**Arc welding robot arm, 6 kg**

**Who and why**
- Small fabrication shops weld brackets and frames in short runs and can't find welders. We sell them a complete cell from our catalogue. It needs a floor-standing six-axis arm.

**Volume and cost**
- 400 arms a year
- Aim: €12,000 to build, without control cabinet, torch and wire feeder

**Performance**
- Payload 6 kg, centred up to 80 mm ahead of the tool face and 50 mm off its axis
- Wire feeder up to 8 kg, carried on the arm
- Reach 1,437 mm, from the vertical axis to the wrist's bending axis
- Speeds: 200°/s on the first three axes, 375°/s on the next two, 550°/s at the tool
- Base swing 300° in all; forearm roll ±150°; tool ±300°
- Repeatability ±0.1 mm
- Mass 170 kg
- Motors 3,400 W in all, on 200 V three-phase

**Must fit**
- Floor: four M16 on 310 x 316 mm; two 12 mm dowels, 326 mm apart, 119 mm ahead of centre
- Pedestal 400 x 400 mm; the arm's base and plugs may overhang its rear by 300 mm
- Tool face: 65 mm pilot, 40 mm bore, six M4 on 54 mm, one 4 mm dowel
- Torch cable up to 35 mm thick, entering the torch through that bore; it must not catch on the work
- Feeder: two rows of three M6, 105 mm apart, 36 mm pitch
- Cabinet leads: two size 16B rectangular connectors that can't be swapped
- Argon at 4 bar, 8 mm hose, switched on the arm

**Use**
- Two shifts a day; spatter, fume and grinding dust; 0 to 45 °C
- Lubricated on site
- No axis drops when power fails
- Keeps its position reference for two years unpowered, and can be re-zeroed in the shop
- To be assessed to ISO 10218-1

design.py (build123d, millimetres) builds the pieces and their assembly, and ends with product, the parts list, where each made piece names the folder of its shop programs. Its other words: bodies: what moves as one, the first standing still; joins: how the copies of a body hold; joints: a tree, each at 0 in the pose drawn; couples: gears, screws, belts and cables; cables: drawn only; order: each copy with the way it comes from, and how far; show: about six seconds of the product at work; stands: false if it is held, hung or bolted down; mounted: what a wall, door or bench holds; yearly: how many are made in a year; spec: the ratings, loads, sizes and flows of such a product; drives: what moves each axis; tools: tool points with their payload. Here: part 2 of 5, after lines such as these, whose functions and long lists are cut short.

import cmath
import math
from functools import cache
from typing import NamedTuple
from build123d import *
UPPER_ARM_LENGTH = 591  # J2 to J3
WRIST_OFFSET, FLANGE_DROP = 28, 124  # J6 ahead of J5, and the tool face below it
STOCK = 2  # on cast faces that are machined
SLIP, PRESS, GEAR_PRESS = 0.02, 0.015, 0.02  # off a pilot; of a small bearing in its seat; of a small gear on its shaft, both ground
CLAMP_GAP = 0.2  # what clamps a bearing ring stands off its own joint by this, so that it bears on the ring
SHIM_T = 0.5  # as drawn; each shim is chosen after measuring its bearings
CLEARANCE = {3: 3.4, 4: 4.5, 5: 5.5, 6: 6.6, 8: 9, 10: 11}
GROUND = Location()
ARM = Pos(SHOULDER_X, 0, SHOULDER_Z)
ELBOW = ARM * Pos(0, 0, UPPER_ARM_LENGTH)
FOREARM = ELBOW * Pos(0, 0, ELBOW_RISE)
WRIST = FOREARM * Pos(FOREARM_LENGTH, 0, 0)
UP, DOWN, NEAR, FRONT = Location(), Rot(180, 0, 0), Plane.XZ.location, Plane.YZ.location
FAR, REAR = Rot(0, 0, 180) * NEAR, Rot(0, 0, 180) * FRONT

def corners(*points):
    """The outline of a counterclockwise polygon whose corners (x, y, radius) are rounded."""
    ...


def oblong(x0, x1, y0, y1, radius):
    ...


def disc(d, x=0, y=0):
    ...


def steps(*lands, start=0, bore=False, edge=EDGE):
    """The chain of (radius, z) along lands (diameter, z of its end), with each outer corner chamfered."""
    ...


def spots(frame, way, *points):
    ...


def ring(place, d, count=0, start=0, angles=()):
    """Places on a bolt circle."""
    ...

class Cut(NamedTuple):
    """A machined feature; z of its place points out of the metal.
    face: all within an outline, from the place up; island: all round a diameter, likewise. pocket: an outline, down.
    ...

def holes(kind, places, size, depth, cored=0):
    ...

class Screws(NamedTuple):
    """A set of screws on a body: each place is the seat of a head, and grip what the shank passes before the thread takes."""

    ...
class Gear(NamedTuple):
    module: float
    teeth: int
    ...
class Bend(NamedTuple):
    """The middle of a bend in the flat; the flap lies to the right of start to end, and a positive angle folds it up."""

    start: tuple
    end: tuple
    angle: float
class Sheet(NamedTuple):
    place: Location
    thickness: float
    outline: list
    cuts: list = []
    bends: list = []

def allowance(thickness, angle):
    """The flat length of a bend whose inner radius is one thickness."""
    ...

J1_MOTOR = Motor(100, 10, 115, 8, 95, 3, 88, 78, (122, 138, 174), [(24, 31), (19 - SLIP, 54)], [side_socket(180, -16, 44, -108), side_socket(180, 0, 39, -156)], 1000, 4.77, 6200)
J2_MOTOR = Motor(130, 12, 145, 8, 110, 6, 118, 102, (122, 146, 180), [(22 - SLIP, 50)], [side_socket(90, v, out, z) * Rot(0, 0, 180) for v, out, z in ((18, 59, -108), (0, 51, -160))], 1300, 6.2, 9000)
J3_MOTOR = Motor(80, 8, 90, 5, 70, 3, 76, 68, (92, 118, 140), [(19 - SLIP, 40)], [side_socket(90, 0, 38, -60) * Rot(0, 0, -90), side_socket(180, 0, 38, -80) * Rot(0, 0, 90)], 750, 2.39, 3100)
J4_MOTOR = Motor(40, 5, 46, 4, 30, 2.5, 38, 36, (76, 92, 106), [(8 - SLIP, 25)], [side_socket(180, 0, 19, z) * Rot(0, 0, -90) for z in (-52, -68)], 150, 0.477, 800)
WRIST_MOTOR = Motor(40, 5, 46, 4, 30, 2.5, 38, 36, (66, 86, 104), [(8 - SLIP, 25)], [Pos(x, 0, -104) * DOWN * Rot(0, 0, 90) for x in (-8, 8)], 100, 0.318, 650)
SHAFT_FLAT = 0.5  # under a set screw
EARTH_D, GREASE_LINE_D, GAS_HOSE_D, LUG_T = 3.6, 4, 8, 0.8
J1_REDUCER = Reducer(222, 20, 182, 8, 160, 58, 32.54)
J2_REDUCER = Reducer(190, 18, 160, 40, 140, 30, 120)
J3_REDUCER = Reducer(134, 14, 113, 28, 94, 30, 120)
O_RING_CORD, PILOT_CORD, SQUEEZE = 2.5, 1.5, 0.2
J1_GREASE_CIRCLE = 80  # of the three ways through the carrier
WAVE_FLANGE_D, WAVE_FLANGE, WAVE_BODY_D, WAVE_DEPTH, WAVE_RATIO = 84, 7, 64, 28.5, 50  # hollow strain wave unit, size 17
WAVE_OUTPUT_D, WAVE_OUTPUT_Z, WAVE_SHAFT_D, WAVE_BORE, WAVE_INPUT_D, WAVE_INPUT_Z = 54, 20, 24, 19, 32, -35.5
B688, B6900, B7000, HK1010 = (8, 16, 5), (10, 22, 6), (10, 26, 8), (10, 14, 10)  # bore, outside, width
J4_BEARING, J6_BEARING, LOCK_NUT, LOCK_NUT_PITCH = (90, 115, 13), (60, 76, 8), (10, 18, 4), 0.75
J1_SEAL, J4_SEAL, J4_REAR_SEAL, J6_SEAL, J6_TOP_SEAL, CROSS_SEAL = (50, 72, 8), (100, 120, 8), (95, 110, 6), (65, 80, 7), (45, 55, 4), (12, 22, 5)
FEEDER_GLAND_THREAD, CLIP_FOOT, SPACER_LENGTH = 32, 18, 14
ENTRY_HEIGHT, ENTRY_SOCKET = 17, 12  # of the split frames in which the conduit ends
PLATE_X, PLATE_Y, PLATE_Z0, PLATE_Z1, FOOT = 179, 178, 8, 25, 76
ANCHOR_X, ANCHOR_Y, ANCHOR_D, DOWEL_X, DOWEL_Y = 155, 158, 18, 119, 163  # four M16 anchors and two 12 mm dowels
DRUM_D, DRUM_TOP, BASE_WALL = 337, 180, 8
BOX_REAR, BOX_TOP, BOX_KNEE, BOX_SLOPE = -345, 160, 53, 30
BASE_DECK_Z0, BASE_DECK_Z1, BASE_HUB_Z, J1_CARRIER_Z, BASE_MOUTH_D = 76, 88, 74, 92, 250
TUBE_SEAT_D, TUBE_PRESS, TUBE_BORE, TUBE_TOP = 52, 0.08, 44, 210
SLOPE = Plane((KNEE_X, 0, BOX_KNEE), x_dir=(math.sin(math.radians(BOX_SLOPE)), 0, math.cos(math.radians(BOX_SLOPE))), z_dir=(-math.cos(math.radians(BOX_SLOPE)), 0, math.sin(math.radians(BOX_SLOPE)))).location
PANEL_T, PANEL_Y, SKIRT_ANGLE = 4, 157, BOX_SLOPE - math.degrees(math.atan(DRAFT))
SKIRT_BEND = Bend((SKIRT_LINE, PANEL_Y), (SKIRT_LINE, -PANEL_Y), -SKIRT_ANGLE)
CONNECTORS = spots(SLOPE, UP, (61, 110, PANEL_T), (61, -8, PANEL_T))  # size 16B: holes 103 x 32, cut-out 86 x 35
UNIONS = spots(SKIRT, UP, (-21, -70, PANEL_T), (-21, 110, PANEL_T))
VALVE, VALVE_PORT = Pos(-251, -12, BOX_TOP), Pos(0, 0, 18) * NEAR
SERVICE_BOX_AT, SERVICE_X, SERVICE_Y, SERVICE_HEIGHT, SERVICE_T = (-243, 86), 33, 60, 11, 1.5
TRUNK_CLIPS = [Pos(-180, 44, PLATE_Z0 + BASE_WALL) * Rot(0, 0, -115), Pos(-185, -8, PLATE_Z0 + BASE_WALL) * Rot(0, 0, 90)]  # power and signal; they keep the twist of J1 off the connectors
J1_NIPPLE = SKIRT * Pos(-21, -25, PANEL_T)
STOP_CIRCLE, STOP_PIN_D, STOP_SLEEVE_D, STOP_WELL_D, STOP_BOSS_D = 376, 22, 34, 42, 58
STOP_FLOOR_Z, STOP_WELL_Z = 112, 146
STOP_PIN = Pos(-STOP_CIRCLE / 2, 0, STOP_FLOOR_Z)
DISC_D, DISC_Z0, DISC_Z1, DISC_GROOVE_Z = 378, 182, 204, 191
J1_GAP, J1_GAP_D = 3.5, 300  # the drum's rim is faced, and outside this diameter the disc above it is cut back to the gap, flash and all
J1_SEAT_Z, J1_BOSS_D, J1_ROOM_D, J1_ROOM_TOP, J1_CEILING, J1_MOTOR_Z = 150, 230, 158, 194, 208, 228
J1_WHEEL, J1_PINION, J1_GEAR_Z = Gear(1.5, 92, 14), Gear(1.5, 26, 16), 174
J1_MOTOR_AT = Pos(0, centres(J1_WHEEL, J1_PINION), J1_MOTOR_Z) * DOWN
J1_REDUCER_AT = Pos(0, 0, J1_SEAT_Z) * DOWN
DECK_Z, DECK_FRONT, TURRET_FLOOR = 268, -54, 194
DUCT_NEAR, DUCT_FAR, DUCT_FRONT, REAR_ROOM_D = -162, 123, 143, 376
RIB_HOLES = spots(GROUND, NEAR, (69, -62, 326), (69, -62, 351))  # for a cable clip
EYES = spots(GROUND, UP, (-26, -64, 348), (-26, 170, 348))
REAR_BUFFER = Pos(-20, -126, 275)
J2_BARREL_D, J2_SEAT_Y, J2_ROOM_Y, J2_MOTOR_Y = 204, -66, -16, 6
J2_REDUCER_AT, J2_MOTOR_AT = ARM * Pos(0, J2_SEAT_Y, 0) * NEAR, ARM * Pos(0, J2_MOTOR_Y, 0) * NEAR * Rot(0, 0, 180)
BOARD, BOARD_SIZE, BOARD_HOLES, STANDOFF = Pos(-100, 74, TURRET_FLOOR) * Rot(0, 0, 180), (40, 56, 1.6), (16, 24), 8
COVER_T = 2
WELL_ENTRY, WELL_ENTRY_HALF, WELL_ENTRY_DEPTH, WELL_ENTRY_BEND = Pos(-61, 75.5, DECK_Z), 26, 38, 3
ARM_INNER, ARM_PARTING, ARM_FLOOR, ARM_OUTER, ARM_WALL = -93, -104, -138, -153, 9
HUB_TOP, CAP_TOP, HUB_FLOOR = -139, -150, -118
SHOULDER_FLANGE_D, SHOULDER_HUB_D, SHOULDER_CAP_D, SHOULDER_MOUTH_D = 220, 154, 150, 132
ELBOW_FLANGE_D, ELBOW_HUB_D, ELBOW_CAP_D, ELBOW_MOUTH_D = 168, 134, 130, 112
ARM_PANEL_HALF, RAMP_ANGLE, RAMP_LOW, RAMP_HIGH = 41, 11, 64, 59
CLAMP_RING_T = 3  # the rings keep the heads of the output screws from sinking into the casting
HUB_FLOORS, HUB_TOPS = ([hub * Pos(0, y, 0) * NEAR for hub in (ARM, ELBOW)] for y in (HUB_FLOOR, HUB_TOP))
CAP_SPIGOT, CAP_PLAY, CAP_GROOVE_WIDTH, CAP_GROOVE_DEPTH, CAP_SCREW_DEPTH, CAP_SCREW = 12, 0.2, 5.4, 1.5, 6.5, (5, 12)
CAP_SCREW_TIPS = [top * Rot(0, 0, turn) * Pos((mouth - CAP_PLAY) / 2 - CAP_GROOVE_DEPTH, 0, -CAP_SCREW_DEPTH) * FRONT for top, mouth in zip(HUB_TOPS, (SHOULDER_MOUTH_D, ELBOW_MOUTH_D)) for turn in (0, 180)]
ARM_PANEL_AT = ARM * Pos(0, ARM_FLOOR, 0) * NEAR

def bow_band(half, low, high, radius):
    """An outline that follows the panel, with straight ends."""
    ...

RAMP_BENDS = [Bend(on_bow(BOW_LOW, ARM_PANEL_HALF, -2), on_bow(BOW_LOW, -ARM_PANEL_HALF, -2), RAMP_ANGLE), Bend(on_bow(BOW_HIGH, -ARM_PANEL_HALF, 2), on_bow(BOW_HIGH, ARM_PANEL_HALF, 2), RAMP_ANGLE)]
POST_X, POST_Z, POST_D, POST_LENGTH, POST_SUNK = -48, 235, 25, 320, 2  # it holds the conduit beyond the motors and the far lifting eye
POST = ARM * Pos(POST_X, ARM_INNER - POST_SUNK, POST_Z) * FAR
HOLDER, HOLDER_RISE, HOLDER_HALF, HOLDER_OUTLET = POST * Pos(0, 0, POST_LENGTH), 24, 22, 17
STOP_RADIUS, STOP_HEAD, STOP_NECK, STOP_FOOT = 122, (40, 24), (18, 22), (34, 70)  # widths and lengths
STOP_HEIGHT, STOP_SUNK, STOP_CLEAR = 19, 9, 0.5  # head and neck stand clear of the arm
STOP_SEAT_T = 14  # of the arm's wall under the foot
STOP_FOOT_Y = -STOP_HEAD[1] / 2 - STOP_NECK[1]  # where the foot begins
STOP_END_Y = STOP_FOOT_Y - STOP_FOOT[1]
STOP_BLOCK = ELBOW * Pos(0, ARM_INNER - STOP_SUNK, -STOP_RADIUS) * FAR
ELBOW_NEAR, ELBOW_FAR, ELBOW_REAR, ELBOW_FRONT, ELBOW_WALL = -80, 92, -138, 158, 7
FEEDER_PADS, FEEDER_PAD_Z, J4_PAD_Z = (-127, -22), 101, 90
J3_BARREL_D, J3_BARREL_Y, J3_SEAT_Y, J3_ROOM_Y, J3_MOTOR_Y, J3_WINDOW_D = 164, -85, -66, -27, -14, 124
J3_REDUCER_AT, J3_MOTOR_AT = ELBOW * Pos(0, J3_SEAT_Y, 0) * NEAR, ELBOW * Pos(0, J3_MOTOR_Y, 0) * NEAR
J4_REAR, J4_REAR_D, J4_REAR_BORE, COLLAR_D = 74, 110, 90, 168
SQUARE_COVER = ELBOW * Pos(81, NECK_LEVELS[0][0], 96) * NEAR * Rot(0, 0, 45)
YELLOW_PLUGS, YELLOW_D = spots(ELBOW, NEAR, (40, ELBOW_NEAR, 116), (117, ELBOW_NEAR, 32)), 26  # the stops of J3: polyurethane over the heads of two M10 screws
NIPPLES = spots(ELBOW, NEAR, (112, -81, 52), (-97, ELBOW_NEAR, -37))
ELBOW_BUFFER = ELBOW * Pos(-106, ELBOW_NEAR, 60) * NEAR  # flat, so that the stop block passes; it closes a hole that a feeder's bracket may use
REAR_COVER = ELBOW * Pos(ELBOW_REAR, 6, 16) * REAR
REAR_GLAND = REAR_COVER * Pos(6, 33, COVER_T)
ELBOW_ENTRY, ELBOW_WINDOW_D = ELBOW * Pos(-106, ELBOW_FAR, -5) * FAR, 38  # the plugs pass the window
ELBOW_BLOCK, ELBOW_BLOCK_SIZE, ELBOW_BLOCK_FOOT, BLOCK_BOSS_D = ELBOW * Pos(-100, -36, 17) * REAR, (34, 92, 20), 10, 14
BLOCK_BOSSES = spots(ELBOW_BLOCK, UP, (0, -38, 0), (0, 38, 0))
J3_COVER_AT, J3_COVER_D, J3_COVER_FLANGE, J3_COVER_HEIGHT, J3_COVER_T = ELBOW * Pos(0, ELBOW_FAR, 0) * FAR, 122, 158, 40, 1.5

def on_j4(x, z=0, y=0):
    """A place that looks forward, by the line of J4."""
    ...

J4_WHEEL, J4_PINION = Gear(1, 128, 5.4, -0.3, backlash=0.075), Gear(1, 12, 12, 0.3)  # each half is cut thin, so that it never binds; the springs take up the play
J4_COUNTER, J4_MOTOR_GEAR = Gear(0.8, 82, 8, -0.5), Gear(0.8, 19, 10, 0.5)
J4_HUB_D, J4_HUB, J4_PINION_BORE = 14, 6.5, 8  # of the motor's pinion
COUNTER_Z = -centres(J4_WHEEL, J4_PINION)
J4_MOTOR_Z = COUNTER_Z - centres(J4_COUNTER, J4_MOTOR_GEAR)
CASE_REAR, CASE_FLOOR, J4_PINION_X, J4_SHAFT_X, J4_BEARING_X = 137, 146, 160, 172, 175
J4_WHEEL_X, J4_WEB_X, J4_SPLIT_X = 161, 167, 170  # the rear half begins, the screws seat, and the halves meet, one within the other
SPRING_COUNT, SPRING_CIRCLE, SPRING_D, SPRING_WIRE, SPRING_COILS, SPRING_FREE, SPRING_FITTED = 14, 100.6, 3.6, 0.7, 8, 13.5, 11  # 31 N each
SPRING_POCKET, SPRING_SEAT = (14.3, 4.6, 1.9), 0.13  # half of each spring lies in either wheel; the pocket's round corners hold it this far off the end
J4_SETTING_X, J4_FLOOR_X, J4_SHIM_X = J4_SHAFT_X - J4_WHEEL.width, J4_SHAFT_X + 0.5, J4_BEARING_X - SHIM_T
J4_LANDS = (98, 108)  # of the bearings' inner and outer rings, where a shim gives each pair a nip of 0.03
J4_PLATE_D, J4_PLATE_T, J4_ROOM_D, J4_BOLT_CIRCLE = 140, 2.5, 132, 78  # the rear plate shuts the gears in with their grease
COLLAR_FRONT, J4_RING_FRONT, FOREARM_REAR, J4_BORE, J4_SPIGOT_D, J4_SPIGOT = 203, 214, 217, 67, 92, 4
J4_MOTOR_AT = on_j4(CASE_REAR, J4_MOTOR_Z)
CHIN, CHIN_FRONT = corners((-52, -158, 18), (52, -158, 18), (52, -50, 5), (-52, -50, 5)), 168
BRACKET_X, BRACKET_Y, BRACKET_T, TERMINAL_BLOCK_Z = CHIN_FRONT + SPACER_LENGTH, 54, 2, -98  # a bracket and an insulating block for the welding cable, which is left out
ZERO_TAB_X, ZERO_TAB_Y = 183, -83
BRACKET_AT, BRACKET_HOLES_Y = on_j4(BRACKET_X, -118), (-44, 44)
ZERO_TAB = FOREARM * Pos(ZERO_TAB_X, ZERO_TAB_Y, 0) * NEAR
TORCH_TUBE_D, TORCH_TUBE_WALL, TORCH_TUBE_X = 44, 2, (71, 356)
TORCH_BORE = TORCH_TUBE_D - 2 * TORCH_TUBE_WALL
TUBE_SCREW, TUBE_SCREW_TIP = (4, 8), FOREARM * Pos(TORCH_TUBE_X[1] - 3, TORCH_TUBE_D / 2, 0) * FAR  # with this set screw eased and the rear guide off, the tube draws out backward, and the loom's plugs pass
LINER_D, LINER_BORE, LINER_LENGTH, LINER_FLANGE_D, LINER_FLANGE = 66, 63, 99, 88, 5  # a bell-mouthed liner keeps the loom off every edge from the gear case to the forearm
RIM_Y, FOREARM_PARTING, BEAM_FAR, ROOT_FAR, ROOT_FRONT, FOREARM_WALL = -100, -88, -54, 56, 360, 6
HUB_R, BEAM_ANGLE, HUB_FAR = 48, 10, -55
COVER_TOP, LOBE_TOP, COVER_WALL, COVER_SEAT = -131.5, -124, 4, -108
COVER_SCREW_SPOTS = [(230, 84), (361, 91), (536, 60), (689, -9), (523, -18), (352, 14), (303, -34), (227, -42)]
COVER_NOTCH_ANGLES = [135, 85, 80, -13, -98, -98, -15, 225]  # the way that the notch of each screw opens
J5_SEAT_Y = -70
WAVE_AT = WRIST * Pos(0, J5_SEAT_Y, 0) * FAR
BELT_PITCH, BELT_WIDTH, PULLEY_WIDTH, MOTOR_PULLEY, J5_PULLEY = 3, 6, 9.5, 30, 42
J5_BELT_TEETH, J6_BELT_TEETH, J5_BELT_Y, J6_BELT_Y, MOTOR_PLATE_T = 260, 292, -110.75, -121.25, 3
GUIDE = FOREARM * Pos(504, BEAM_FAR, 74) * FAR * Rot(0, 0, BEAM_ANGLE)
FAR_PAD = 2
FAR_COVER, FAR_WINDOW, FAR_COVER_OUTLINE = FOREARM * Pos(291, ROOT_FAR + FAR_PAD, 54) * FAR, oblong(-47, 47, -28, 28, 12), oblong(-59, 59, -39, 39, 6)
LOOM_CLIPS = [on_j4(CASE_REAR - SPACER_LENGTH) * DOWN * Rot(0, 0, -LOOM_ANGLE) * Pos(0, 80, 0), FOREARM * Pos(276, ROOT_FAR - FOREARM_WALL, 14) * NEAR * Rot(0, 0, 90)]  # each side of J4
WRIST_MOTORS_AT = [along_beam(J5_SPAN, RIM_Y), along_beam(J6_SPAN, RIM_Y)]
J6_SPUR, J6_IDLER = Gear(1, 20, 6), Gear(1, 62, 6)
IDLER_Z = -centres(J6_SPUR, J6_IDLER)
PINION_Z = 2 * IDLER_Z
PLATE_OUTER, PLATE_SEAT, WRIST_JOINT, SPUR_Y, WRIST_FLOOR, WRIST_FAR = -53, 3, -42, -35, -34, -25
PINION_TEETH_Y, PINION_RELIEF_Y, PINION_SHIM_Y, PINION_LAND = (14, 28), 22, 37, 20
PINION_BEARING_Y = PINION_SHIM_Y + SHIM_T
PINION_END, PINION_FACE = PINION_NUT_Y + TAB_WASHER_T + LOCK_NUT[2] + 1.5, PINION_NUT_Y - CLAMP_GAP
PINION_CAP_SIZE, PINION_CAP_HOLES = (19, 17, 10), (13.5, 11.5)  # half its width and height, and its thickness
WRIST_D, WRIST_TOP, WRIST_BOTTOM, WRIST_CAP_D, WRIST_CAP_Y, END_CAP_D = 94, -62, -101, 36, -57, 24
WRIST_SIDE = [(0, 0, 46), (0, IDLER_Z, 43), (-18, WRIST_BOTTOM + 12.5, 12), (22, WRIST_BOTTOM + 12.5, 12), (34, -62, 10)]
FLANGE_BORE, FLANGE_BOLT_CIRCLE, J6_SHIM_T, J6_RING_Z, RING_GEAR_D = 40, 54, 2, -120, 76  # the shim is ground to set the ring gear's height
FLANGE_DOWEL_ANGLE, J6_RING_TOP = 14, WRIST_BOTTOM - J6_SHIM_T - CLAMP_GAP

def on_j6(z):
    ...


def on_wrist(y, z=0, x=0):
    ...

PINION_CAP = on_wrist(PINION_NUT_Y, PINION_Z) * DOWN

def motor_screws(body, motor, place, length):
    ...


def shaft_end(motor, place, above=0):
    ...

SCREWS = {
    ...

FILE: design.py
    "post": Screws("upper arm", 10, 35, 8, [POST * Pos(0, 0, -8) * DOWN]),
    "holder": Screws("upper arm", 6, 16, 4, [HOLDER * Pos(0, 0, 4)]),
    "arm earth": Screws("upper arm", 4, 6, LUG_T, [POST * Pos(0, 50, POST_SUNK + LUG_T) * Rot(0, 0, -90)], "Button"),
    "J3 stops": Screws("elbow", 10, 20, 0, YELLOW_PLUGS),
    "elbow entry": Screws("elbow", 4, 25, ENTRY_HEIGHT, spots(ELBOW_ENTRY, UP, *[(x, y, ENTRY_HEIGHT) for x in (-21, 21) for y in (-21, 21)])),
    "J3 case": Screws("elbow", 5, 25, J3_REDUCER.flange, ring(J3_REDUCER_AT * Pos(0, 0, J3_REDUCER.flange), 124, 16, 11.25)),
    "J3 motor": motor_screws("elbow", J3_MOTOR, J3_MOTOR_AT, 14),
    "J3 shaft": Screws("J3 rotor", 6, 30, 16, [shaft_end(J3_MOTOR, J3_MOTOR_AT, 16)]),
    "J3 cover": Screws("elbow", 4, 8, J3_COVER_T, ring(J3_COVER_AT * Pos(0, 0, J3_COVER_T), 144, 4, 45), "Button"),
    "square cover": Screws("elbow", 4, 8, COVER_T, ring(SQUARE_COVER * Pos(0, 0, COVER_T), 60, 4, 45), "Button"),
    "rear cover": Screws("elbow", 5, 10, COVER_T, spots(REAR_COVER, UP, *[(x, y, COVER_T) for x in (-72, 72) for y in (-58, 66)]), "Button"),
    "elbow block": Screws("elbow", 4, 20, ELBOW_BLOCK_FOOT, [place * Pos(0, 0, ELBOW_BLOCK_FOOT) for place in BLOCK_BOSSES]),
    "elbow earth": Screws("elbow", 4, 6, LUG_T, spots(ELBOW, FAR, (0, J3_MOTOR_Y + LUG_T, 49)), "Button"),
    "feeder earth": Screws("elbow", 6, 10, 0, spots(ELBOW, NEAR, (-99, ELBOW_NEAR, -18))),
    "elbow roof": Screws("elbow", 5, 6, 0, spots(ELBOW, UP, (-80, 62, 91))),  # it shuts a hole for a feeder's bracket
    "rear guide": Screws("elbow", 4, 16, 6, ring(on_j4(J4_REAR - 6) * DOWN, 100, 4, 45)),
    "collar": Screws("elbow", 5, 60, 50, ring(on_j4(ELBOW_FRONT + 50), 151, angles=(-35, 15, 65, 115, 165, 215))),
    "chin": Screws("elbow", 5, 20, CHIN_FRONT - ELBOW_FRONT, [on_j4(CHIN_FRONT, -147, y) for y in (-34, 34)]),
    "J4 ring": Screws("elbow", 5, 16, 5, ring(on_j4(COLLAR_FRONT + 5), 140, angles=(40, 140, 245, 295))),
    "gear case": Screws("elbow", 4, 30, ELBOW_FRONT - CASE_REAR, [on_j4(CASE_REAR, z, y) * DOWN for y in (-32, 32) for z in (-104, -127)]),
    "J4 motor": motor_screws("elbow", J4_MOTOR, J4_MOTOR_AT, 12),
    "bracket top": Screws("elbow", 4, 25, BRACKET_X + BRACKET_T - CHIN_FRONT, [on_j4(BRACKET_X + BRACKET_T, TERMINAL_BLOCK_Z, y) for y in BRACKET_HOLES_Y]),
    "bracket foot": Screws("elbow", 4, 25, BRACKET_X + BRACKET_T - CHIN_FRONT, [on_j4(BRACKET_X + BRACKET_T, -143, y) for y in BRACKET_HOLES_Y]),
    "zero tab": Screws("elbow", 3, 6, COVER_T, spots(ZERO_TAB, UP, (6, -4, COVER_T), (6, 4, COVER_T)), "Button"),
    "gear case clip": Screws("elbow", 4, 25, SPACER_LENGTH + 2, [LOOM_CLIPS[0] * Pos(-CLIP_FOOT, 0, 2)]),
    "liner": Screws("elbow", 3, 10, LINER_FLANGE, ring(on_j4(CASE_REAR - LINER_FLANGE) * DOWN, 80, angles=(75, 105))),
    "forearm clip": Screws("forearm", 4, 8, 2, [LOOM_CLIPS[1] * Pos(-CLIP_FOOT, 0, 2)], "Button"),
    "J4 wheel": Screws("forearm", 5, 16, J4_SHAFT_X - J4_WEB_X, ring(on_j4(J4_WEB_X) * DOWN, J4_BOLT_CIRCLE, 5, 90)),
    "forearm": Screws("forearm", 6, 65, FOREARM_REAR + J4_SPIGOT - J4_WEB_X, ring(on_j4(J4_WEB_X) * DOWN, J4_BOLT_CIRCLE, 5, -90)),
    "forearm cover": Screws("forearm", 4, 16, RIM_Y - COVER_SEAT, spots(FOREARM, NEAR, *[(x, COVER_SEAT, z) for x, z in COVER_SCREW_SPOTS])),
    "far cover": Screws("forearm", 4, 8, COVER_T, spots(FAR_COVER, UP, *[(x, y, COVER_T) for x in (-52, 52) for y in (-32, 32)]), "Button"),
    "motor plates": Screws("forearm", 4, 10, MOTOR_PLATE_T, [m * Pos(x, -31, MOTOR_PLATE_T) for m in WRIST_MOTORS_AT for x in (-13, 11)], "Button"),
    "wrist motors": Screws("forearm", 4, 8, MOTOR_PLATE_T, [p for m in WRIST_MOTORS_AT for p in ring(m * Pos(0, 0, MOTOR_PLATE_T), WRIST_MOTOR.bolt_circle, 4, 45)], "Button"),
    "guide": Screws("forearm", 4, 12, 6, spots(GUIDE, UP, (-7, -18, 6), (7, -18, 6))),
    "J5 case": Screws("forearm", 3, 14, WAVE_FLANGE, ring(WAVE_AT * Pos(0, 0, WAVE_FLANGE), 74, 12)),
    "J5 pulley": Screws("J5 input", 3, 10, 6, ring(WAVE_AT * Pos(0, 0, WAVE_INPUT_Z - 6) * DOWN, 25.5, 6)),
    "J5 output": Screws("wrist", 3, 8, 4, ring(WAVE_AT * Pos(0, 0, WAVE_OUTPUT_Z + 4), 40, 12)),
    "wrist low": Screws("wrist", 4, 20, WRIST_JOINT - PLATE_OUTER, [on_wrist(PLATE_OUTER, z, x) for x, z in ((-25, -75), (-21, -93), (24, -83), (35, -65))]),
    "wrist high": Screws("wrist", 4, 25, WRIST_FAR - WRIST_JOINT, spots(WRIST, FAR, (-25, WRIST_FAR, 17), (25, WRIST_FAR, 17))),
    "pinion cap": Screws("wrist", 3, 14, 6 + CLAMP_GAP, spots(PINION_CAP, UP, *[(x * PINION_CAP_HOLES[0], y * PINION_CAP_HOLES[1], 6) for x in (-1, 1) for y in (-1, 1)])),
    "J6 ring": Screws("wrist", 3, 25, WRIST_BOTTOM - J6_RING_Z, ring(on_j6(J6_RING_Z) * DOWN, 86, angles=(30, 150, 210, 270, 330)), "Button"),
    "ring gear": Screws("flange", 3, 25, FLANGE_DROP - 3.5 + WRIST_BOTTOM - J6_SHIM_T, ring(on_j6(3.5 - FLANGE_DROP) * DOWN, 52, 6, 30)),
}
# Dowels, each at its middle, on the joint between two pieces
COLLAR_DOWELS = ring(on_j4(ELBOW_FRONT), 150, angles=(-10, 190))
CASE_DOWELS = [on_j4(ELBOW_FRONT, -115.5, y) for y in (-32, 32)]
WRIST_DOWELS = [on_wrist(WRIST_JOINT, -14, x) for x in (-31, 31)]
J6_DOWELS = ring(on_j6(WRIST_BOTTOM - J6_SHIM_T / 2), 86, 2)
FOREARM_DOWELS = ring(on_j4(FOREARM_REAR + J4_SPIGOT), J4_BOLT_CIRCLE, 1, -90)
J5_DOWELS = ring(WAVE_AT * Pos(0, 0, WAVE_OUTPUT_Z), 46, 1, 15)
OUTPUT_DOWELS = [ring(at * Pos(0, 0, reducer.output_z), d, 1, angle)[0] for at, reducer, d, angle in ((J1_REDUCER_AT, J1_REDUCER, 120, 180), (J2_REDUCER_AT, J2_REDUCER, 124, 105), (J3_REDUCER_AT, J3_REDUCER, 78, 110))]
# Where a pilot or a first dowel already locates the joint, the pin is a diamond. Its lands lie across the line between the two, so it clocks the joint and lets their distance be off by 0.08
DIAMOND_PLAY, DIAMOND_LAND = 0.05, 0.3  # of its head in the hole; the width of a land, in diameters
# Grease crosses each reducer: in at one side, and out at a plug on the other. A nipple on the connector plate feeds J1 from below, the elbow's two feed J3 and the J4 gears,
# J2 is filled through the plug in its barrel, and the wrist through the plug behind its spur gears until grease shows at the one over its ring gear
J4_VENT_X, J4_VENT_Y = 166.5, 82
GREASE_PLUGS = [Pos(0, 181.5, 212) * FAR, ARM * Pos(J2_BARREL_D / 2 - 2, J2_SEAT_Y + J2_REDUCER.depth + 3, 0) * FRONT, *HUB_FLOORS, FOREARM * Pos(J4_VENT_X, J4_VENT_Y, 3) * FAR,
                on_wrist(WRIST_FAR + 1, IDLER_Z / 2) * DOWN, on_j6(WRIST_TOP - 2) * Pos(8, 35)]
LINE_FITTINGS = [ELBOW * Pos(-46.5, J3_MOTOR_Y, 0) * FAR, on_j4(CASE_REAR, -78, -24) * DOWN, *ring(Pos(0, 0, BASE_HUB_Z) * DOWN, J1_GREASE_CIRCLE, 1, 60)]
# The earth lugs lie on bare metal; the wire leaves along x
EARTH_LUGS = [p * Pos(0, 0, -PANEL_T) * Rot(0, 180, 0) for p in SCREWS["earth studs"].places] + [SCREWS[f"{link} earth"].places[0] * Pos(0, 0, -LUG_T) for link in ("base", "turret", "elbow", "arm")]
# Zero marks: two drilled dots face each other across each joint in the pose as drawn. They give the motor's turn, and its encoder the rest.
# The zero tab has one of the dots of J4, and the tool flange's dowel hole is one of J6
MARK_D, J5_MARKS = 3, WRIST * Rot(0, -30, 0)
ZERO_MARKS = {
    "base": [Rot(0, 0, 120) * Pos(DRUM_D / 2 - 3, 0, DRUM_TOP - 6) * FRONT],
    "turret": [Rot(0, 0, 120) * Pos(DISC_D / 2, 0, DISC_Z0 + 5) * FRONT, ARM * Pos(J2_BARREL_D / 2 - 1, J2_SEAT_Y + 6, 0) * FRONT],
    "arm": [ARM * Pos(SHOULDER_FLANGE_D / 2, ARM_INNER - 6, 0) * FRONT, ELBOW * Pos(0, ARM_INNER, -J3_BARREL_D / 2 - 6) * FAR],
    "elbow": [ELBOW * Pos(0, J3_BARREL_Y + 6, 1 - J3_BARREL_D / 2) * DOWN],
    "tab": [ZERO_TAB * Pos(28, 0, COVER_T)],
    "forearm": [FOREARM * Pos(FOREARM_REAR, ZERO_TAB_Y - 7, 0) * REAR, J5_MARKS * Pos(HUB_R - 0.5, HUB_FAR - 6, 0) * FRONT],
    "wrist": [J5_MARKS * Pos(WRIST_SIDE[0][2], (PLATE_OUTER + WRIST_JOINT) / 2, 0) * FRONT],
    "J6 ring": ring(on_j6(J6_RING_Z) * DOWN, 87, 1, FLANGE_DOWEL_ANGLE),
}


class ORing(NamedTuple):
    """An O-ring that lies sunk below z = 0 of its place."""

    place: Location
    bore: int
    cord: float
    sunk: float = 0

    @property
    def middle(self):
        return self.place * Pos(0, 0, -(self.sunk or (1 - SQUEEZE) * self.cord / 2))

    def recess(self, play=0, cored=0):
        return Cut("bore", self.place, self.bore + 2 * self.cord + play, (1 - SQUEEZE) * self.cord, cored)


O_RINGS = {
    **{f"J{k} case": ORing(at, reducer.body_d - 4, O_RING_CORD, 4) for k, at, reducer in ((1, J1_REDUCER_AT, J1_REDUCER), (2, J2_REDUCER_AT, J2_REDUCER), (3, J3_REDUCER_AT, J3_REDUCER))},
    **{f"J{k} motor": ORing(at * DOWN, motor.pilot, PILOT_CORD) for k, at, motor in ((1, J1_MOTOR_AT, J1_MOTOR), (2, J2_MOTOR_AT, J2_MOTOR), (3, J3_MOTOR_AT, J3_MOTOR))},
    "J1 carrier": ORing(Pos(0, 0, J1_CARRIER_Z), 90, O_RING_CORD),
    **{f"J{k} output": ORing(hub * Pos(0, ARM_INNER - 3, 0) * FAR, bore, O_RING_CORD) for k, hub, bore in ((2, ARM, 50), (3, ELBOW, 45))},
}


def dowel_holes(places, d, depth, flip=UP):
    return holes("ream", [p * flip for p in places], d, depth)


def zero_marks(link):
    return holes("bore", ZERO_MARKS[link], MARK_D, 2)


def grease_port(place, depth):
    return [Cut("face", place, disc(16), 4), Cut("tap", place, 8, 10), Cut("drill", place, 5, depth)]


def pilot_seal(name, cored, kind="lead-in"):
    """The recess for the O-ring round a motor's pilot, and the mouth of the pilot's bore."""
    seal = O_RINGS[name]
    return [seal.recess(1, cored), Cut(kind, seal.place * Pos(0, 0, -0.9), seal.bore, 3, cored)]


def seat(place, bearing, play=-PRESS):
    """A blind seat for a bearing, with a relief that frees its inner ring."""
    bore, outside, width = bearing
    return [Cut("seat", place, outside + play, width), Cut("bore", place * Pos(0, 0, -width), round((bore + outside) / 2 + 0.4), 0.5)]


# ---------------------------------------------------------------- what is machined on each casting
BASE_CUTS = [
    Cut("face", DOWN, oblong(-200, 200, -200, 200, 5), 3),
    Cut("face", Pos(0, 0, PLATE_Z1 + 1) * DOWN, oblong(PLATE_X - 2, PLATE_X + 22, -66, 66, 11), PLATE_Z1 + 1 - PLATE_Z0),  # a datum edge, where the gate was
    Cut("face", Pos(0, 0, BASE_HUB_Z) * DOWN, disc(170), 3, 46),
    Cut("face", Pos(0, 0, DRUM_TOP), disc(DRUM_D), 3, J1_GAP_D), Cut("face", Pos(0, 0, J1_CARRIER_Z + 3), disc(200), 3, 46),
    Cut("seat", Pos(0, 0, J1_CARRIER_Z + 3), J1_REDUCER.output_d, 3, 46),
    O_RINGS["J1 carrier"].recess(cored=46), Cut("seat", Pos(0, 0, J1_CARRIER_Z - 2), TUBE_SEAT_D, J1_CARRIER_Z - 1 - BASE_HUB_Z, 46), Cut("lead-in", Pos(0, 0, BASE_HUB_Z) * DOWN, TUBE_SEAT_D, 3),
    *SCREWS["J1 carrier"].clear(through=J1_CARRIER_Z + 3 - BASE_HUB_Z), *SCREWS["bottom cover"].tapped(), *SCREWS["base earth"].tapped(),
    *holes("tap", [clip * Pos(-CLIP_FOOT, 0, -BASE_WALL) * DOWN for clip in TRUNK_CLIPS], 5, BASE_WALL, BASE_WALL),
    *holes("drill", spots(GROUND, UP, *[(x, y, PLATE_Z1) for x in (-ANCHOR_X, ANCHOR_X) for y in (-ANCHOR_Y, ANCHOR_Y)]), ANCHOR_D, PLATE_Z1 + 1),
    *holes("ream", spots(GROUND, DOWN, (DOWEL_X, -DOWEL_Y, 0), (DOWEL_X, DOWEL_Y, 0)), 12, PLATE_Z1 + 2),
    Cut("bore", STOP_PIN * Pos(0, 0, BOX_TOP + 3 - STOP_FLOOR_Z), STOP_WELL_D, BOX_TOP + 3 - STOP_WELL_Z), Cut("seat", STOP_PIN * Pos(0, 0, STOP_WELL_Z - STOP_FLOOR_Z), STOP_PIN_D, STOP_WELL_Z - STOP_FLOOR_Z),
    Cut("drill", STOP_PIN, 8, 12),  # to drive the pin out
    Cut("tap", LINE_FITTINGS[2], 6, 8), Cut("drill", LINE_FITTINGS[2], 5, J1_CARRIER_Z - BASE_HUB_Z), Cut("drill", J1_NIPPLE * Pos(0, 0, -PANEL_T), 8, 21),
    *dowel_holes(OUTPUT_DOWELS[:1], 6, 8.5, DOWN), *zero_marks("base"), *SCREWS["valve"].tapped(), *SCREWS["service box"].tapped(),
    *holes("drill", [VALVE, Pos(*SERVICE_BOX_AT, BOX_TOP)], 24, BASE_WALL + 1),
    *holes("bore", [p * Pos(0, 0, -SCREWS["connectors"].grip - PANEL_T) for p in SCREWS["connectors"].places], 5, 4),
    *SCREWS["connector plate"].tapped(), *holes("tap", [u * Pos(0, 0, -PANEL_T) for u in UNIONS], 16, 19, 19),
]
FIXTURE_HOLES = [cut.place for cut in SCREWS["J1 case"].tapped()[3:5]]  # two of the reducer's holes go through, and hold the turret on the mill
TURRET_CUTS = [
    Cut("face", J1_REDUCER_AT, disc(J1_BOSS_D + 30), 5, 150), Cut("island", Pos(0, 0, DRUM_TOP + J1_GAP) * DOWN, J1_GAP_D, J1_GAP),
    Cut("seat", J1_REDUCER_AT, J1_REDUCER.body_d, J1_REDUCER.depth + 2, J1_ROOM_D),
    Cut("face", Pos(0, 0, J1_ROOM_TOP) * DOWN, disc(100), 3, 54),
    Cut("seat", Pos(0, 0, J1_ROOM_TOP) * DOWN, J1_SEAL[1], J1_SEAL[2], 54),
    *SCREWS["J1 case"].tapped(), *holes("drill", FIXTURE_HOLES, 8.5, TURRET_FLOOR - J1_SEAT_Z + 1), Cut("face", SCREWS["J1 stop"].places[0], disc(22), 3), *SCREWS["J1 stop"].tapped(),
    Cut("face", Pos(0, 0, DECK_Z), oblong(-260, DECK_FRONT + 4, -230, 138, 10), 8),
    Cut("pocket", WELL_ENTRY, oblong(-23, 14, -WELL_ENTRY_HALF - 0.1, WELL_ENTRY_HALF + 0.1, 10), WELL_ENTRY_DEPTH), *SCREWS["well entry"].tapped(),
    Cut("face", J1_MOTOR_AT * DOWN, oblong(-52.5, 52.5, -52.5, 52.5, 11), 3, 88), *pilot_seal("J1 motor", 88, "seat"),
    *SCREWS["J1 motor"].tapped(), *SCREWS["top cover"].tapped(),
    *holes("face", EYES, disc(50), 20), *holes("tap", EYES, 12, 24),
    Cut("face", REAR_BUFFER, disc(46), 14), Cut("tap", REAR_BUFFER, 8, 13),
    *SCREWS["turret block"].tapped(), *SCREWS["turret earth"].tapped(), *SCREWS["battery"].tapped(), *holes("tap", [p * Pos(0, 0, -STANDOFF - BOARD_SIZE[2]) for p in SCREWS["board"].places], 3, 7),
    Cut("face", J2_REDUCER_AT, disc(J2_BARREL_D + 4), 3, 152),
    Cut("seat", J2_REDUCER_AT, J2_REDUCER.body_d, J2_REDUCER.depth + 4, 152),
    *SCREWS["J2 case"].tapped(), *SCREWS["side cover"].tapped(), *holes("tap", RIB_HOLES, 4, 8),
    Cut("face", J2_MOTOR_AT * DOWN, oblong(-72, 72, -72, 72, 34), 3, 104),
    Cut("bore", ARM * Pos(0, J2_ROOM_Y - 0.5, 0) * NEAR, J2_MOTOR.pilot, J2_MOTOR_Y - J2_ROOM_Y + STOCK + 1, 104), *pilot_seal("J2 motor", 104),
    *SCREWS["J2 motor"].tapped(), *SCREWS["turret entry"].tapped(),
    *SCREWS["front buffer"].tapped(),
    *grease_port(GREASE_PLUGS[0], 52), *grease_port(GREASE_PLUGS[1], 24), *zero_marks("turret"),
]

ARM_CUTS = [
    *[cut for name, hub, top, floor, reducer, mouth, way in zip(("J2 output", "J3 output"), (ARM, ELBOW), HUB_TOPS, HUB_FLOORS, (J2_REDUCER, J3_REDUCER), (SHOULDER_MOUTH_D, ELBOW_MOUTH_D), (-1, 1)) for cut in (
        Cut("seat", hub * Pos(0, ARM_INNER, 0) * FAR, reducer.output_d, 3), O_RINGS[name].recess(),
        Cut("face", top, disc(mouth + 24), 3, mouth - 6),
        Cut("seat", top, mouth, CAP_SPIGOT + 1, mouth - 6),
        Cut("pocket", top * Pos(0, way * (mouth / 2 + 7), 0), [(0, -9, 6), (0, 9, 6)], 1.5),
        Cut("face", floor, disc(mouth - 9), 3),
        *SCREWS[name].clear(down=CLAMP_RING_T, through=ARM_INNER - HUB_FLOOR))],
    *[cut for floor in HUB_FLOORS for cut in grease_port(floor, ARM_INNER - HUB_FLOOR)[1:]], *dowel_holes(OUTPUT_DOWELS[1:], 6, 8.5, DOWN),
    Cut("face", ARM * Pos(0, ARM_INNER, 0) * FAR, oblong(-180, 180, -170, UPPER_ARM_LENGTH + 150, 10), 3),
    Cut("face", ARM * Pos(0, -115, 0) * FAR, oblong(-36, 36, -SHOULDER_FLANGE_D / 2 - 23, 1 - SHOULDER_FLANGE_D / 2, 11), 24),  # where the gate was
    Cut("pocket", STOP_BLOCK * Pos(0, 0, STOP_SUNK), oblong(-STOP_FOOT[0] / 2, STOP_FOOT[0] / 2, STOP_END_Y, STOP_FOOT_Y + 5, 5), STOP_SUNK), *SCREWS["stop block"].tapped(STOP_SEAT_T),
    Cut("bore", POST * Pos(0, 0, POST_SUNK), POST_D + 0.2, POST_SUNK), *SCREWS["post"].clear(3),
    *holes("tap", [tip * Pos(0, 0, 17) for tip in CAP_SCREW_TIPS], CAP_SCREW[0], 16, 16),
    *SCREWS["arm earth"].tapped(ARM_WALL), *SCREWS["saddles"].tapped(), *zero_marks("arm"),
]
ELBOW_CUTS = [
    Cut("bore", ELBOW * Pos(0, J3_BARREL_Y - 1, 0) * NEAR, J3_REDUCER.flange_d + 2, J3_SEAT_Y - J3_BARREL_Y + 1, 108),
    Cut("seat", J3_REDUCER_AT, J3_REDUCER.body_d, J3_REDUCER.depth + 1, 106),
    *SCREWS["J3 case"].tapped(), *SCREWS["square cover"].tapped(ELBOW_WALL), *SCREWS["feeder earth"].tapped(ELBOW_WALL),
    *holes("face", YELLOW_PLUGS, disc(YELLOW_D + 2), 3), *SCREWS["J3 stops"].tapped(), Cut("tap", NIPPLES[0], 6, 10), Cut("drill", NIPPLES[0], 5, 22), *holes("tap", [ELBOW_BUFFER, NIPPLES[1]], 6, ELBOW_WALL, ELBOW_WALL),
    Cut("face", J3_COVER_AT, disc(J3_BARREL_D + 4), 3, J3_WINDOW_D),
    Cut("face", J3_MOTOR_AT * DOWN, disc(116), 3, 64),
    Cut("seat", ELBOW * Pos(0, J3_ROOM_Y, 0) * NEAR, J3_MOTOR.pilot, J3_MOTOR_Y - J3_ROOM_Y + STOCK + 0.5, 64), *pilot_seal("J3 motor", 64),
    Cut("tap", LINE_FITTINGS[0], 6, J3_MOTOR_Y - J3_ROOM_Y, J3_MOTOR_Y - J3_ROOM_Y), *SCREWS["elbow earth"].tapped(), *SCREWS["J3 motor"].tapped(), *SCREWS["J3 cover"].tapped(depth=9),
    Cut("bore", ELBOW_ENTRY, ELBOW_WINDOW_D, ELBOW_WALL + 1), *SCREWS["elbow entry"].tapped(),
    Cut("face", on_j4(ELBOW_FRONT), oblong(-150, 150, -230, 150, 10), 4),
    *SCREWS["collar"].tapped(), *SCREWS["chin"].tapped(), *dowel_holes(COLLAR_DOWELS, 4, 6.5),
    Cut("face", REAR_COVER, oblong(-150, 150, -150, 150, 10), 5), *SCREWS["rear cover"].tapped(), *holes("face", BLOCK_BOSSES, disc(BLOCK_BOSS_D + 4), 4), *SCREWS["elbow block"].tapped(),
    Cut("face", FOREARM * Pos(J4_REAR, 0, 0) * REAR, disc(J4_REAR_D + 2), 14, 84), Cut("seat", FOREARM * Pos(J4_REAR, 0, 0) * REAR, J4_REAR_BORE, 24, 84), *SCREWS["rear guide"].tapped(),
    *holes("face", spots(ELBOW, UP, *[(x, 0, FEEDER_PAD_Z) for x in FEEDER_PADS]), oblong(-14, 14, -70, 70, 11), 4),
    *holes("tap", spots(ELBOW, UP, *[(x, y, FEEDER_PAD_Z) for x in FEEDER_PADS for y in (-36, 0, 36)]), 6, 10),
    *holes("face", SCREWS["elbow roof"].places, disc(12), 3), *SCREWS["elbow roof"].tapped(ELBOW_WALL),
    Cut("face", FOREARM * Pos(141, 0, J4_PAD_Z), oblong(-14, 14, -46, 46, 11), 4), *holes("tap", spots(FOREARM, UP, (141, -13, J4_PAD_Z), (141, 13, J4_PAD_Z)), 6, 10),
    *zero_marks("elbow"),
]
COLLAR_CUTS = [
    Cut("face", on_j4(ELBOW_FRONT) * DOWN, oblong(-150, 150, -150, 220, 10), 3),
    Cut("seat", on_j4(ELBOW_FRONT) * DOWN, J4_PLATE_D, J4_PLATE_T, 126), Cut("bore", on_j4(ELBOW_FRONT + J4_PLATE_T) * DOWN, J4_ROOM_D, J4_FLOOR_X - ELBOW_FRONT - J4_PLATE_T, 126),
    Cut("bore", on_j4(ELBOW_FRONT, COUNTER_Z) * DOWN, 20, J4_FLOOR_X - ELBOW_FRONT),
    Cut("face", on_j4(J4_VENT_X + 8) * DOWN, oblong(J4_VENT_Y, J4_VENT_Y + 24, -32, 32, 11), 20), Cut("tap", GREASE_PLUGS[4], 8, J4_VENT_Y - J4_ROOM_D / 2, J4_VENT_Y - J4_ROOM_D / 2),
    *seat(on_j4(J4_FLOOR_X, COUNTER_Z) * DOWN, HK1010), Cut("bore", on_j4(ELBOW_FRONT, J4_MOTOR_Z) * DOWN, 12, 5), *SCREWS["gear case"].tapped(CHIN_FRONT - ELBOW_FRONT),
    *dowel_holes(COLLAR_DOWELS + CASE_DOWELS, 4, 6.5, DOWN),
    Cut("face", on_j4(COLLAR_FRONT), disc(COLLAR_D + 20), 3, 106),
    Cut("seat", on_j4(COLLAR_FRONT), J4_BEARING[1], COLLAR_FRONT - J4_SHIM_X, 106), Cut("bore", on_j4(J4_SHIM_X), J4_LANDS[1], 4, 102),
    *SCREWS["collar"].clear(down=5), *SCREWS["J4 ring"].tapped(), *SCREWS["chin"].clear(),
    *SCREWS["bracket top"].tapped(CHIN_FRONT - ELBOW_FRONT), *SCREWS["bracket foot"].tapped(CHIN_FRONT - ELBOW_FRONT),
    Cut("face", on_j4(ZERO_TAB_X - 2), oblong(ZERO_TAB_Y - 24, ZERO_TAB_Y, -30, 30, 11), 25), *SCREWS["zero tab"].tapped(),
    Cut("face", on_j4(178) * DOWN, oblong(-46, 46, -J4_PAD_Z - 24, -J4_PAD_Z, 11), 23), *holes("tap", spots(FOREARM, UP, (169, -13, J4_PAD_Z), (169, 13, J4_PAD_Z)), 6, 10),
]
FOREARM_CUTS = [
    Cut("face", FOREARM * Pos(0, RIM_Y, 0) * NEAR, oblong(150, 770, -120, 170, 10), 3),
    *SCREWS["forearm cover"].tapped(), *SCREWS["motor plates"].tapped(8),
    Cut("bore", WRIST * Pos(0, HUB_FAR + 1, 0) * FAR, WAVE_FLANGE_D + 2, HUB_FAR + 1 - J5_SEAT_Y, 58), Cut("seat", WAVE_AT, WAVE_BODY_D, J5_SEAT_Y - RIM_Y + 0.5, 58),
    *SCREWS["J5 case"].tapped(), *SCREWS["guide"].tapped(FOREARM_WALL),
    Cut("face", FOREARM * Pos(FOREARM_REAR, 0, 0) * REAR, oblong(-130, 170, -120, 170, 10), 6),
    Cut("seat", FOREARM * Pos(FOREARM_REAR, 0, 0) * REAR, J4_SPIGOT_D, J4_SPIGOT), Cut("bore", FOREARM * Pos(FOREARM_REAR + J4_SPIGOT, 0, 0) * REAR, J4_BORE, 15),
    *SCREWS["forearm"].tapped(13), *dowel_holes(FOREARM_DOWELS, 4, 6.5, DOWN), *zero_marks("forearm"),
    Cut("tap", LOOM_CLIPS[1] * Pos(-CLIP_FOOT, 0, -FOREARM_WALL) * DOWN, 4, FOREARM_WALL, FOREARM_WALL),
    *[Cut("bore", FOREARM * Pos(TORCH_TUBE_X[1] - 10, 0, 0) * REAR, d, depth) for d, depth in ((TORCH_BORE, 17), (TORCH_TUBE_D + 0.2, 10))],
    Cut("bore", TUBE_SCREW_TIP * Pos(0, 0, ROOT_FAR - TORCH_TUBE_D / 2), 5, ROOT_FAR - TORCH_TUBE_D / 2 - 11), Cut("tap", TUBE_SCREW_TIP * Pos(0, 0, 11), TUBE_SCREW[0], 11, 11),
    Cut("face", FAR_COVER, oblong(-150, 150, -120, 120, 10), 3), *SCREWS["far cover"].tapped(FOREARM_WALL + FAR_PAD),
]
COVER_CUTS = [
    Cut("face", FOREARM * Pos(0, RIM_Y, 0) * FAR, oblong(-770, -150, -120, 170, 10), 3),
    *holes("pocket", [p * Pos(0, 0, 24) * Rot(0, 0, a) for p, a in zip(SCREWS["forearm cover"].places, COVER_NOTCH_ANGLES)], [(0, 0, 5.5), (14, 0, 5.5)], 24),
    *holes("drill", [cut.place * DOWN for cut in SCREWS["forearm cover"].tapped()], CLEARANCE[4], RIM_Y - COVER_SEAT + 0.5),
]
WRIST_CUTS = [
    Cut("face", on_wrist(WRIST_JOINT), oblong(-110, 140, -170, 100, 10), 6),
    *[Cut("bore", on_wrist(WRIST_JOINT, z), gear.tip + 3, WRIST_FLOOR - WRIST_JOINT) for z, gear in ((IDLER_Z, J6_IDLER), (0, J6_SPUR), (PINION_Z, J6_SPUR))],
    Cut("face", GREASE_PLUGS[5], disc(16), 4), Cut("tap", GREASE_PLUGS[5], 8, 10, 10), *grease_port(GREASE_PLUGS[6], 24),
    *seat(on_wrist(WRIST_FLOOR), B688, SLIP), *seat(on_wrist(WRIST_FLOOR, IDLER_Z), B688, SLIP), Cut("bore", on_wrist(WRIST_FLOOR, PINION_Z), 16, PINION_RELIEF_Y + 0.5 - WRIST_FLOOR),
    Cut("face", on_wrist(PINION_FACE, PINION_Z) * DOWN, disc(60), 3), Cut("seat", on_wrist(PINION_FACE, PINION_Z) * DOWN, B7000[1], PINION_FACE - PINION_SHIM_Y),
    Cut("bore", on_wrist(PINION_SHIM_Y, PINION_Z) * DOWN, PINION_LAND, PINION_SHIM_Y - PINION_RELIEF_Y), *SCREWS["pinion cap"].tapped(),
    *SCREWS["wrist low"].tapped(), *dowel_holes(WRIST_DOWELS, 4, 6.5),
    *holes("drill", [p * Pos(0, 0, -SCREWS["wrist high"].grip) * DOWN for p in SCREWS["wrist high"].places], CLEARANCE[4], SCREWS["wrist high"].grip + 1),
    Cut("face", on_j6(WRIST_BOTTOM) * DOWN, oblong(-120, 110, -110, 110, 10), 6),
    Cut("bore", on_j6(WRIST_BOTTOM) * DOWN, RING_GEAR_D + 2, 14, 47), *SCREWS["J6 ring"].tapped(), *dowel_holes([p * Pos(0, 0, 1) for p in J6_DOWELS], 3, 5.5, DOWN),
    Cut("seat", on_j6(WRIST_BOTTOM + 14) * DOWN, J6_TOP_SEAL[1], WRIST_TOP - 3 - WRIST_BOTTOM - 14, 47),
]

# ---------------------------------------------------------------- sheet pieces
SERVICE_BEND = allowance(SERVICE_T, 90)
SERVICE_FLAP = SERVICE_HEIGHT - SERVICE_T - 0.3 + SERVICE_BEND
SERVICE_CROSS = [(SERVICE_X + SERVICE_FLAP, -SERVICE_Y), (SERVICE_X + SERVICE_FLAP, SERVICE_Y), (SERVICE_X, SERVICE_Y), (SERVICE_X, SERVICE_Y + SERVICE_FLAP), (-SERVICE_X, SERVICE_Y + SERVICE_FLAP), (-SERVICE_X, SERVICE_Y)]
SERVICE_BENDS = [Bend((way * (SERVICE_X + SERVICE_BEND / 2), -way * SERVICE_Y), (way * (SERVICE_X + SERVICE_BEND / 2), way * SERVICE_Y), -90) for way in (1, -1)]
SERVICE_BENDS += [Bend((way * SERVICE_X, way * (SERVICE_Y + SERVICE_BEND / 2)), (-way * SERVICE_X, way * (SERVICE_Y + SERVICE_BEND / 2)), -90) for way in (1, -1)]
BRACKET_BEND = allowance(BRACKET_T, 90)
BRACKET_EYE_Y, BRACKET_FOOT = -72, -40  # the near flap ends in an eye for tying the cable
EYE_TIP, FAR_TIP, FOOT_TIP = BRACKET_EYE_Y - BRACKET_BEND - 33, BRACKET_Y + BRACKET_BEND + 20, BRACKET_FOOT - BRACKET_BEND - 14
BRACKET = corners((BRACKET_Y, FOOT_TIP, 3), (BRACKET_Y, -20, 0), (FAR_TIP, -20, 3), (FAR_TIP, 10, 3), (BRACKET_Y, 10, 0), (BRACKET_Y, 30, 3),
                  (-BRACKET_Y, 30, 3), (-BRACKET_Y, 14, 3), (EYE_TIP, 14, 16), (EYE_TIP, -20, 16), (-BRACKET_Y, -20, 3), (-BRACKET_Y, FOOT_TIP, 3))
BRACKET_EYE = corners((EYE_TIP + 4, -14, 9), (EYE_TIP + 15, -14, 1), (EYE_TIP + 15, 8, 1), (EYE_TIP + 4, 8, 9))
BRACKET_BENDS = [Bend(start, end, -90) for start, end in (
    [(x, BRACKET_FOOT - BRACKET_BEND / 2) for x in (-BRACKET_Y, BRACKET_Y)], [(BRACKET_Y + BRACKET_BEND / 2, y) for y in (-20, 10)], [(BRACKET_EYE_Y - BRACKET_BEND / 2, y) for y in (14, -20)])]
SHEETS = {
    "connector_plate": Sheet(SLOPE, PANEL_T, oblong(-43, 123, -PANEL_Y, PANEL_Y, 4), [
        *SCREWS["connector plate"].clear(), *holes("pocket", CONNECTORS, oblong(-43, 43, -17.5, 17.5, 3), PANEL_T), *holes("drill", UNIONS, 16.5, PANEL_T), Cut("tap", J1_NIPPLE, 6, PANEL_T, PANEL_T),
        *[cut for name in ("connectors", "terminal", "earth studs") for cut in SCREWS[name].tapped(PANEL_T)]], [SKIRT_BEND]),
    "bottom_cover": Sheet(Pos(0, 0, PLATE_Z0 - COVER_T), COVER_T, disc(282), SCREWS["bottom cover"].clear()),
    "service_box": Sheet(Pos(*SERVICE_BOX_AT, BOX_TOP + SERVICE_HEIGHT), SERVICE_T, corners(*[(way * x, way * y, 0) for way in (1, -1) for x, y in SERVICE_CROSS]), SCREWS["service box"].clear(), SERVICE_BENDS),
    "top_cover": Sheet(Pos(0, 0, DECK_Z), COVER_T, [(DECK_FRONT - 7, DUCT_NEAR + 4, 3), (DECK_FRONT - 7, DUCT_FAR - 4, 3), (-139, DUCT_FAR - 9, 8), (0, 0, REAR_ROOM_D / 2 - 0.5), (-95, DUCT_NEAR + 9, 8)], [
        *SCREWS["top cover"].clear(), Cut("pocket", WELL_ENTRY, oblong(-3, 12, -11, 15, 3), COVER_T)]),
    "side_cover": Sheet(Pos(0, DUCT_NEAR, 0) * NEAR, COVER_T, corners((-98, 204, 3), (DUCT_FRONT - 1, 204, 3), (DUCT_FRONT - 1, 271, 3), (88, 289, 10), (-42, 267, 10), (-98, 267, 3)), SCREWS["side cover"].clear()),
    "arm_panel": Sheet(ARM_PANEL_AT, COVER_T, bow_band(ARM_PANEL_HALF, RAMP_LOW, RAMP_HIGH, 6), SCREWS["saddles"].clear(), RAMP_BENDS),
    **{f"j{k}_clamp_ring": Sheet(floor, CLAMP_RING_T, disc(d), [Cut("drill", floor, bore, CLAMP_RING_T), *SCREWS[f"J{k} output"].clear()]) for k, floor, d, bore in zip((2, 3), HUB_FLOORS, (122, 88), (86, 52))},
    "square_cover": Sheet(SQUARE_COVER, COVER_T, oblong(-28, 28, -28, 28, 4), SCREWS["square cover"].clear()),
    "far_cover": Sheet(FAR_COVER, COVER_T, FAR_COVER_OUTLINE, SCREWS["far cover"].clear()),
    "rear_cover": Sheet(REAR_COVER, COVER_T, oblong(-81, 81, -68, 76, 6), [*SCREWS["rear cover"].clear(), Cut("drill", REAR_GLAND, FEEDER_GLAND_THREAD + 0.5, COVER_T)]),
    "zero_tab": Sheet(ZERO_TAB, COVER_T, corners((0, -9, 4), (32, -9, 2), (32, 9, 2), (0, 9, 4)), [*SCREWS["zero tab"].clear(), *zero_marks("tab")]),
    "front_bracket": Sheet(BRACKET_AT, BRACKET_T, BRACKET, [*SCREWS["bracket top"].clear(), *SCREWS["bracket foot"].clear(), Cut("pocket", BRACKET_AT, BRACKET_EYE, BRACKET_T)], BRACKET_BENDS),
    "motor_plate": Sheet(WRIST_MOTORS_AT[0], MOTOR_PLATE_T, oblong(-23, 23, -37, 22, 4), [  # slotted along the belt
        Cut("drill", WRIST_MOTORS_AT[0], WRIST_MOTOR.pilot + 0.2, MOTOR_PLATE_T), *SCREWS["wrist motors"].clear()[:4],
        *holes("pocket", [p * Rot(0, 0, -BEAM_ANGLE) for p in SCREWS["motor plates"].places[:2]], [(-2, 0, 2.25), (2, 0, 2.25)], MOTOR_PLATE_T)]),
    "j6_shim": Sheet(on_j6(WRIST_BOTTOM - J6_SHIM_T), J6_SHIM_T, disc(WRIST_D), [Cut("drill", on_j6(0), 72, J6_SHIM_T), *SCREWS["J6 ring"].clear(), *holes("drill", J6_DOWELS, 3.4, J6_SHIM_T)]),
    **{name: Sheet(at, SHIM_T, disc(d), [Cut("drill", at, bore, SHIM_T)]) for name, at, bore, d in (
        ("j4_inner_shim", on_j4(J4_SHIM_X), J4_BEARING[0] + 0.3, J4_LANDS[0]), ("j4_outer_shim", on_j4(J4_SHIM_X), J4_LANDS[1], J4_BEARING[1] - 0.3),
        ("pinion_shim", on_wrist(PINION_BEARING_Y, PINION_Z), PINION_LAND, B7000[1] - 0.3))},
}


# ---------------------------------------------------------------- turned pieces: chains of (radius, z), outside and inside
class Round(NamedTuple):
    place: Location
    outside: list
    inside: list = []
    cuts: list = []
    gear: Gear = None
    gear_z: float = 0
    groove: tuple = ()  # the diameter of its floor, and z of its two sides


def cap(place, d, mouth):
    """A dished cap, with a groove in its spigot for the hub's set screws."""
    height, spigot = HUB_TOP - CAP_TOP, mouth - CAP_PLAY
    outside = [*steps((spigot, 0), (d, 2), start=-CAP_SPIGOT)[:-3], (d / 2, 0), (d / 2, 1.5), (d / 2 - 4, height, 9), (0, height)]
    groove = (spigot - 2 * CAP_GROOVE_DEPTH, -CAP_SCREW_DEPTH - CAP_GROOVE_WIDTH / 2, -CAP_SCREW_DEPTH + CAP_GROOVE_WIDTH / 2)
    return Round(place, outside, [(mouth / 2 - 4, -CAP_SPIGOT), (mouth / 2 - 4, height - 4, 2), (0, height - 4)], groove=groove)


def meshed(place, gear, mate_place, mate):
    """The place of a gear, turned so that its teeth stand in the gaps of its mate."""
    seen_from = lambda a, b: math.degrees(math.atan2((p := (a.inverse() * b).position).Y, p.X))
    same_way = 1 if place.z_axis.direction.dot(mate_place.z_axis.direction) > 0 else -1
    return place * Rot(0, 0, seen_from(place, mate_place) + (180 + same_way * seen_from(mate_place, place) * mate.teeth) / gear.teeth)


J1_PINION_AT, J1_PINION_BORE, J1_PINION_LENGTH = Pos(0, J1_MOTOR_AT.position.Y, J1_GEAR_Z - 1), 19, 24
COUNTERSHAFT_X = CASE_FLOOR - B6900[2]
J4_COUNTERSHAFT_AT = meshed(on_j4(COUNTERSHAFT_X, COUNTER_Z), J4_PINION, on_j4(J4_WHEEL_X), J4_WHEEL)
J4_SETTING_TURN = math.degrees((J4_WHEEL.backlash + J4_PINION.backlash) / J4_WHEEL.teeth)  # of each half, to its own flank
SPRING_FRONT = SPRING_POCKET[0] / 2 - SPRING_SEAT  # the end that pushes the setting wheel
SPRING_POCKETS = [on_j4(J4_SPLIT_X) * Rot(0, 0, 360 * k / SPRING_COUNT) * Pos(0, -SPRING_CIRCLE / 2) for k in range(SPRING_COUNT)]
SPRING_OUTLINE = oblong(-SPRING_POCKET[0] / 2, SPRING_POCKET[0] / 2, -SPRING_POCKET[1] / 2, SPRING_POCKET[1] / 2, 1)
J4_SHAFT_LENGTH, J4_TRACK = FOREARM_REAR + J4_SPIGOT - J4_SHAFT_X, J4_WEB_X - 0.5 - ELBOW_FRONT
J4_PINION_AT = meshed(on_j4(CASE_FLOOR + 1 - J4_HUB, J4_MOTOR_Z), J4_MOTOR_GEAR, on_j4(CASE_FLOOR, COUNTER_Z), J4_COUNTER)
J4_SET_SCREW = J4_PINION_AT * Pos(J4_HUB_D / 2, 0, J4_HUB / 2) * FRONT
J6_IDLER_AT = meshed(on_wrist(WRIST_FLOOR + 4.7, IDLER_Z), J6_IDLER, on_wrist(SPUR_Y), J6_SPUR)
# The cross shaft runs between a bearing in the wrist housing and one in the J5 pulley, with 0.3 of end float; a lip seal in the wrist plate keeps the grease from the belts.
CROSS_SHAFT_Y, PULLEY_LIP = WRIST_FLOOR + 4.7, 1
PULLEY_BEARING_Y = J5_BELT_Y - PULLEY_WIDTH / 2 + PULLEY_LIP + B688[2]
CROSS_SHAFT_FLAT = Cut("face", on_wrist(J6_BELT_Y) * Pos(B688[0] / 2 - SHAFT_FLAT, 0, 0) * FRONT, oblong(-12, 12, -3.5, 3.5, 3), 1)
ROUNDS = {
    "shoulder_cap": cap(HUB_TOPS[0], SHOULDER_CAP_D, SHOULDER_MOUTH_D),
    "elbow_cap": cap(HUB_TOPS[1], ELBOW_CAP_D, ELBOW_MOUTH_D),
    "cable_tube": Round(Pos(0, 0, BASE_HUB_Z), steps((56, 0), (TUBE_SEAT_D + TUBE_PRESS, J1_CARRIER_Z - 2 - BASE_HUB_Z), (J1_SEAL[0], TUBE_TOP - BASE_HUB_Z), start=-4), steps((TUBE_BORE, TUBE_TOP - BASE_HUB_Z), start=-4, bore=True, edge=1)),
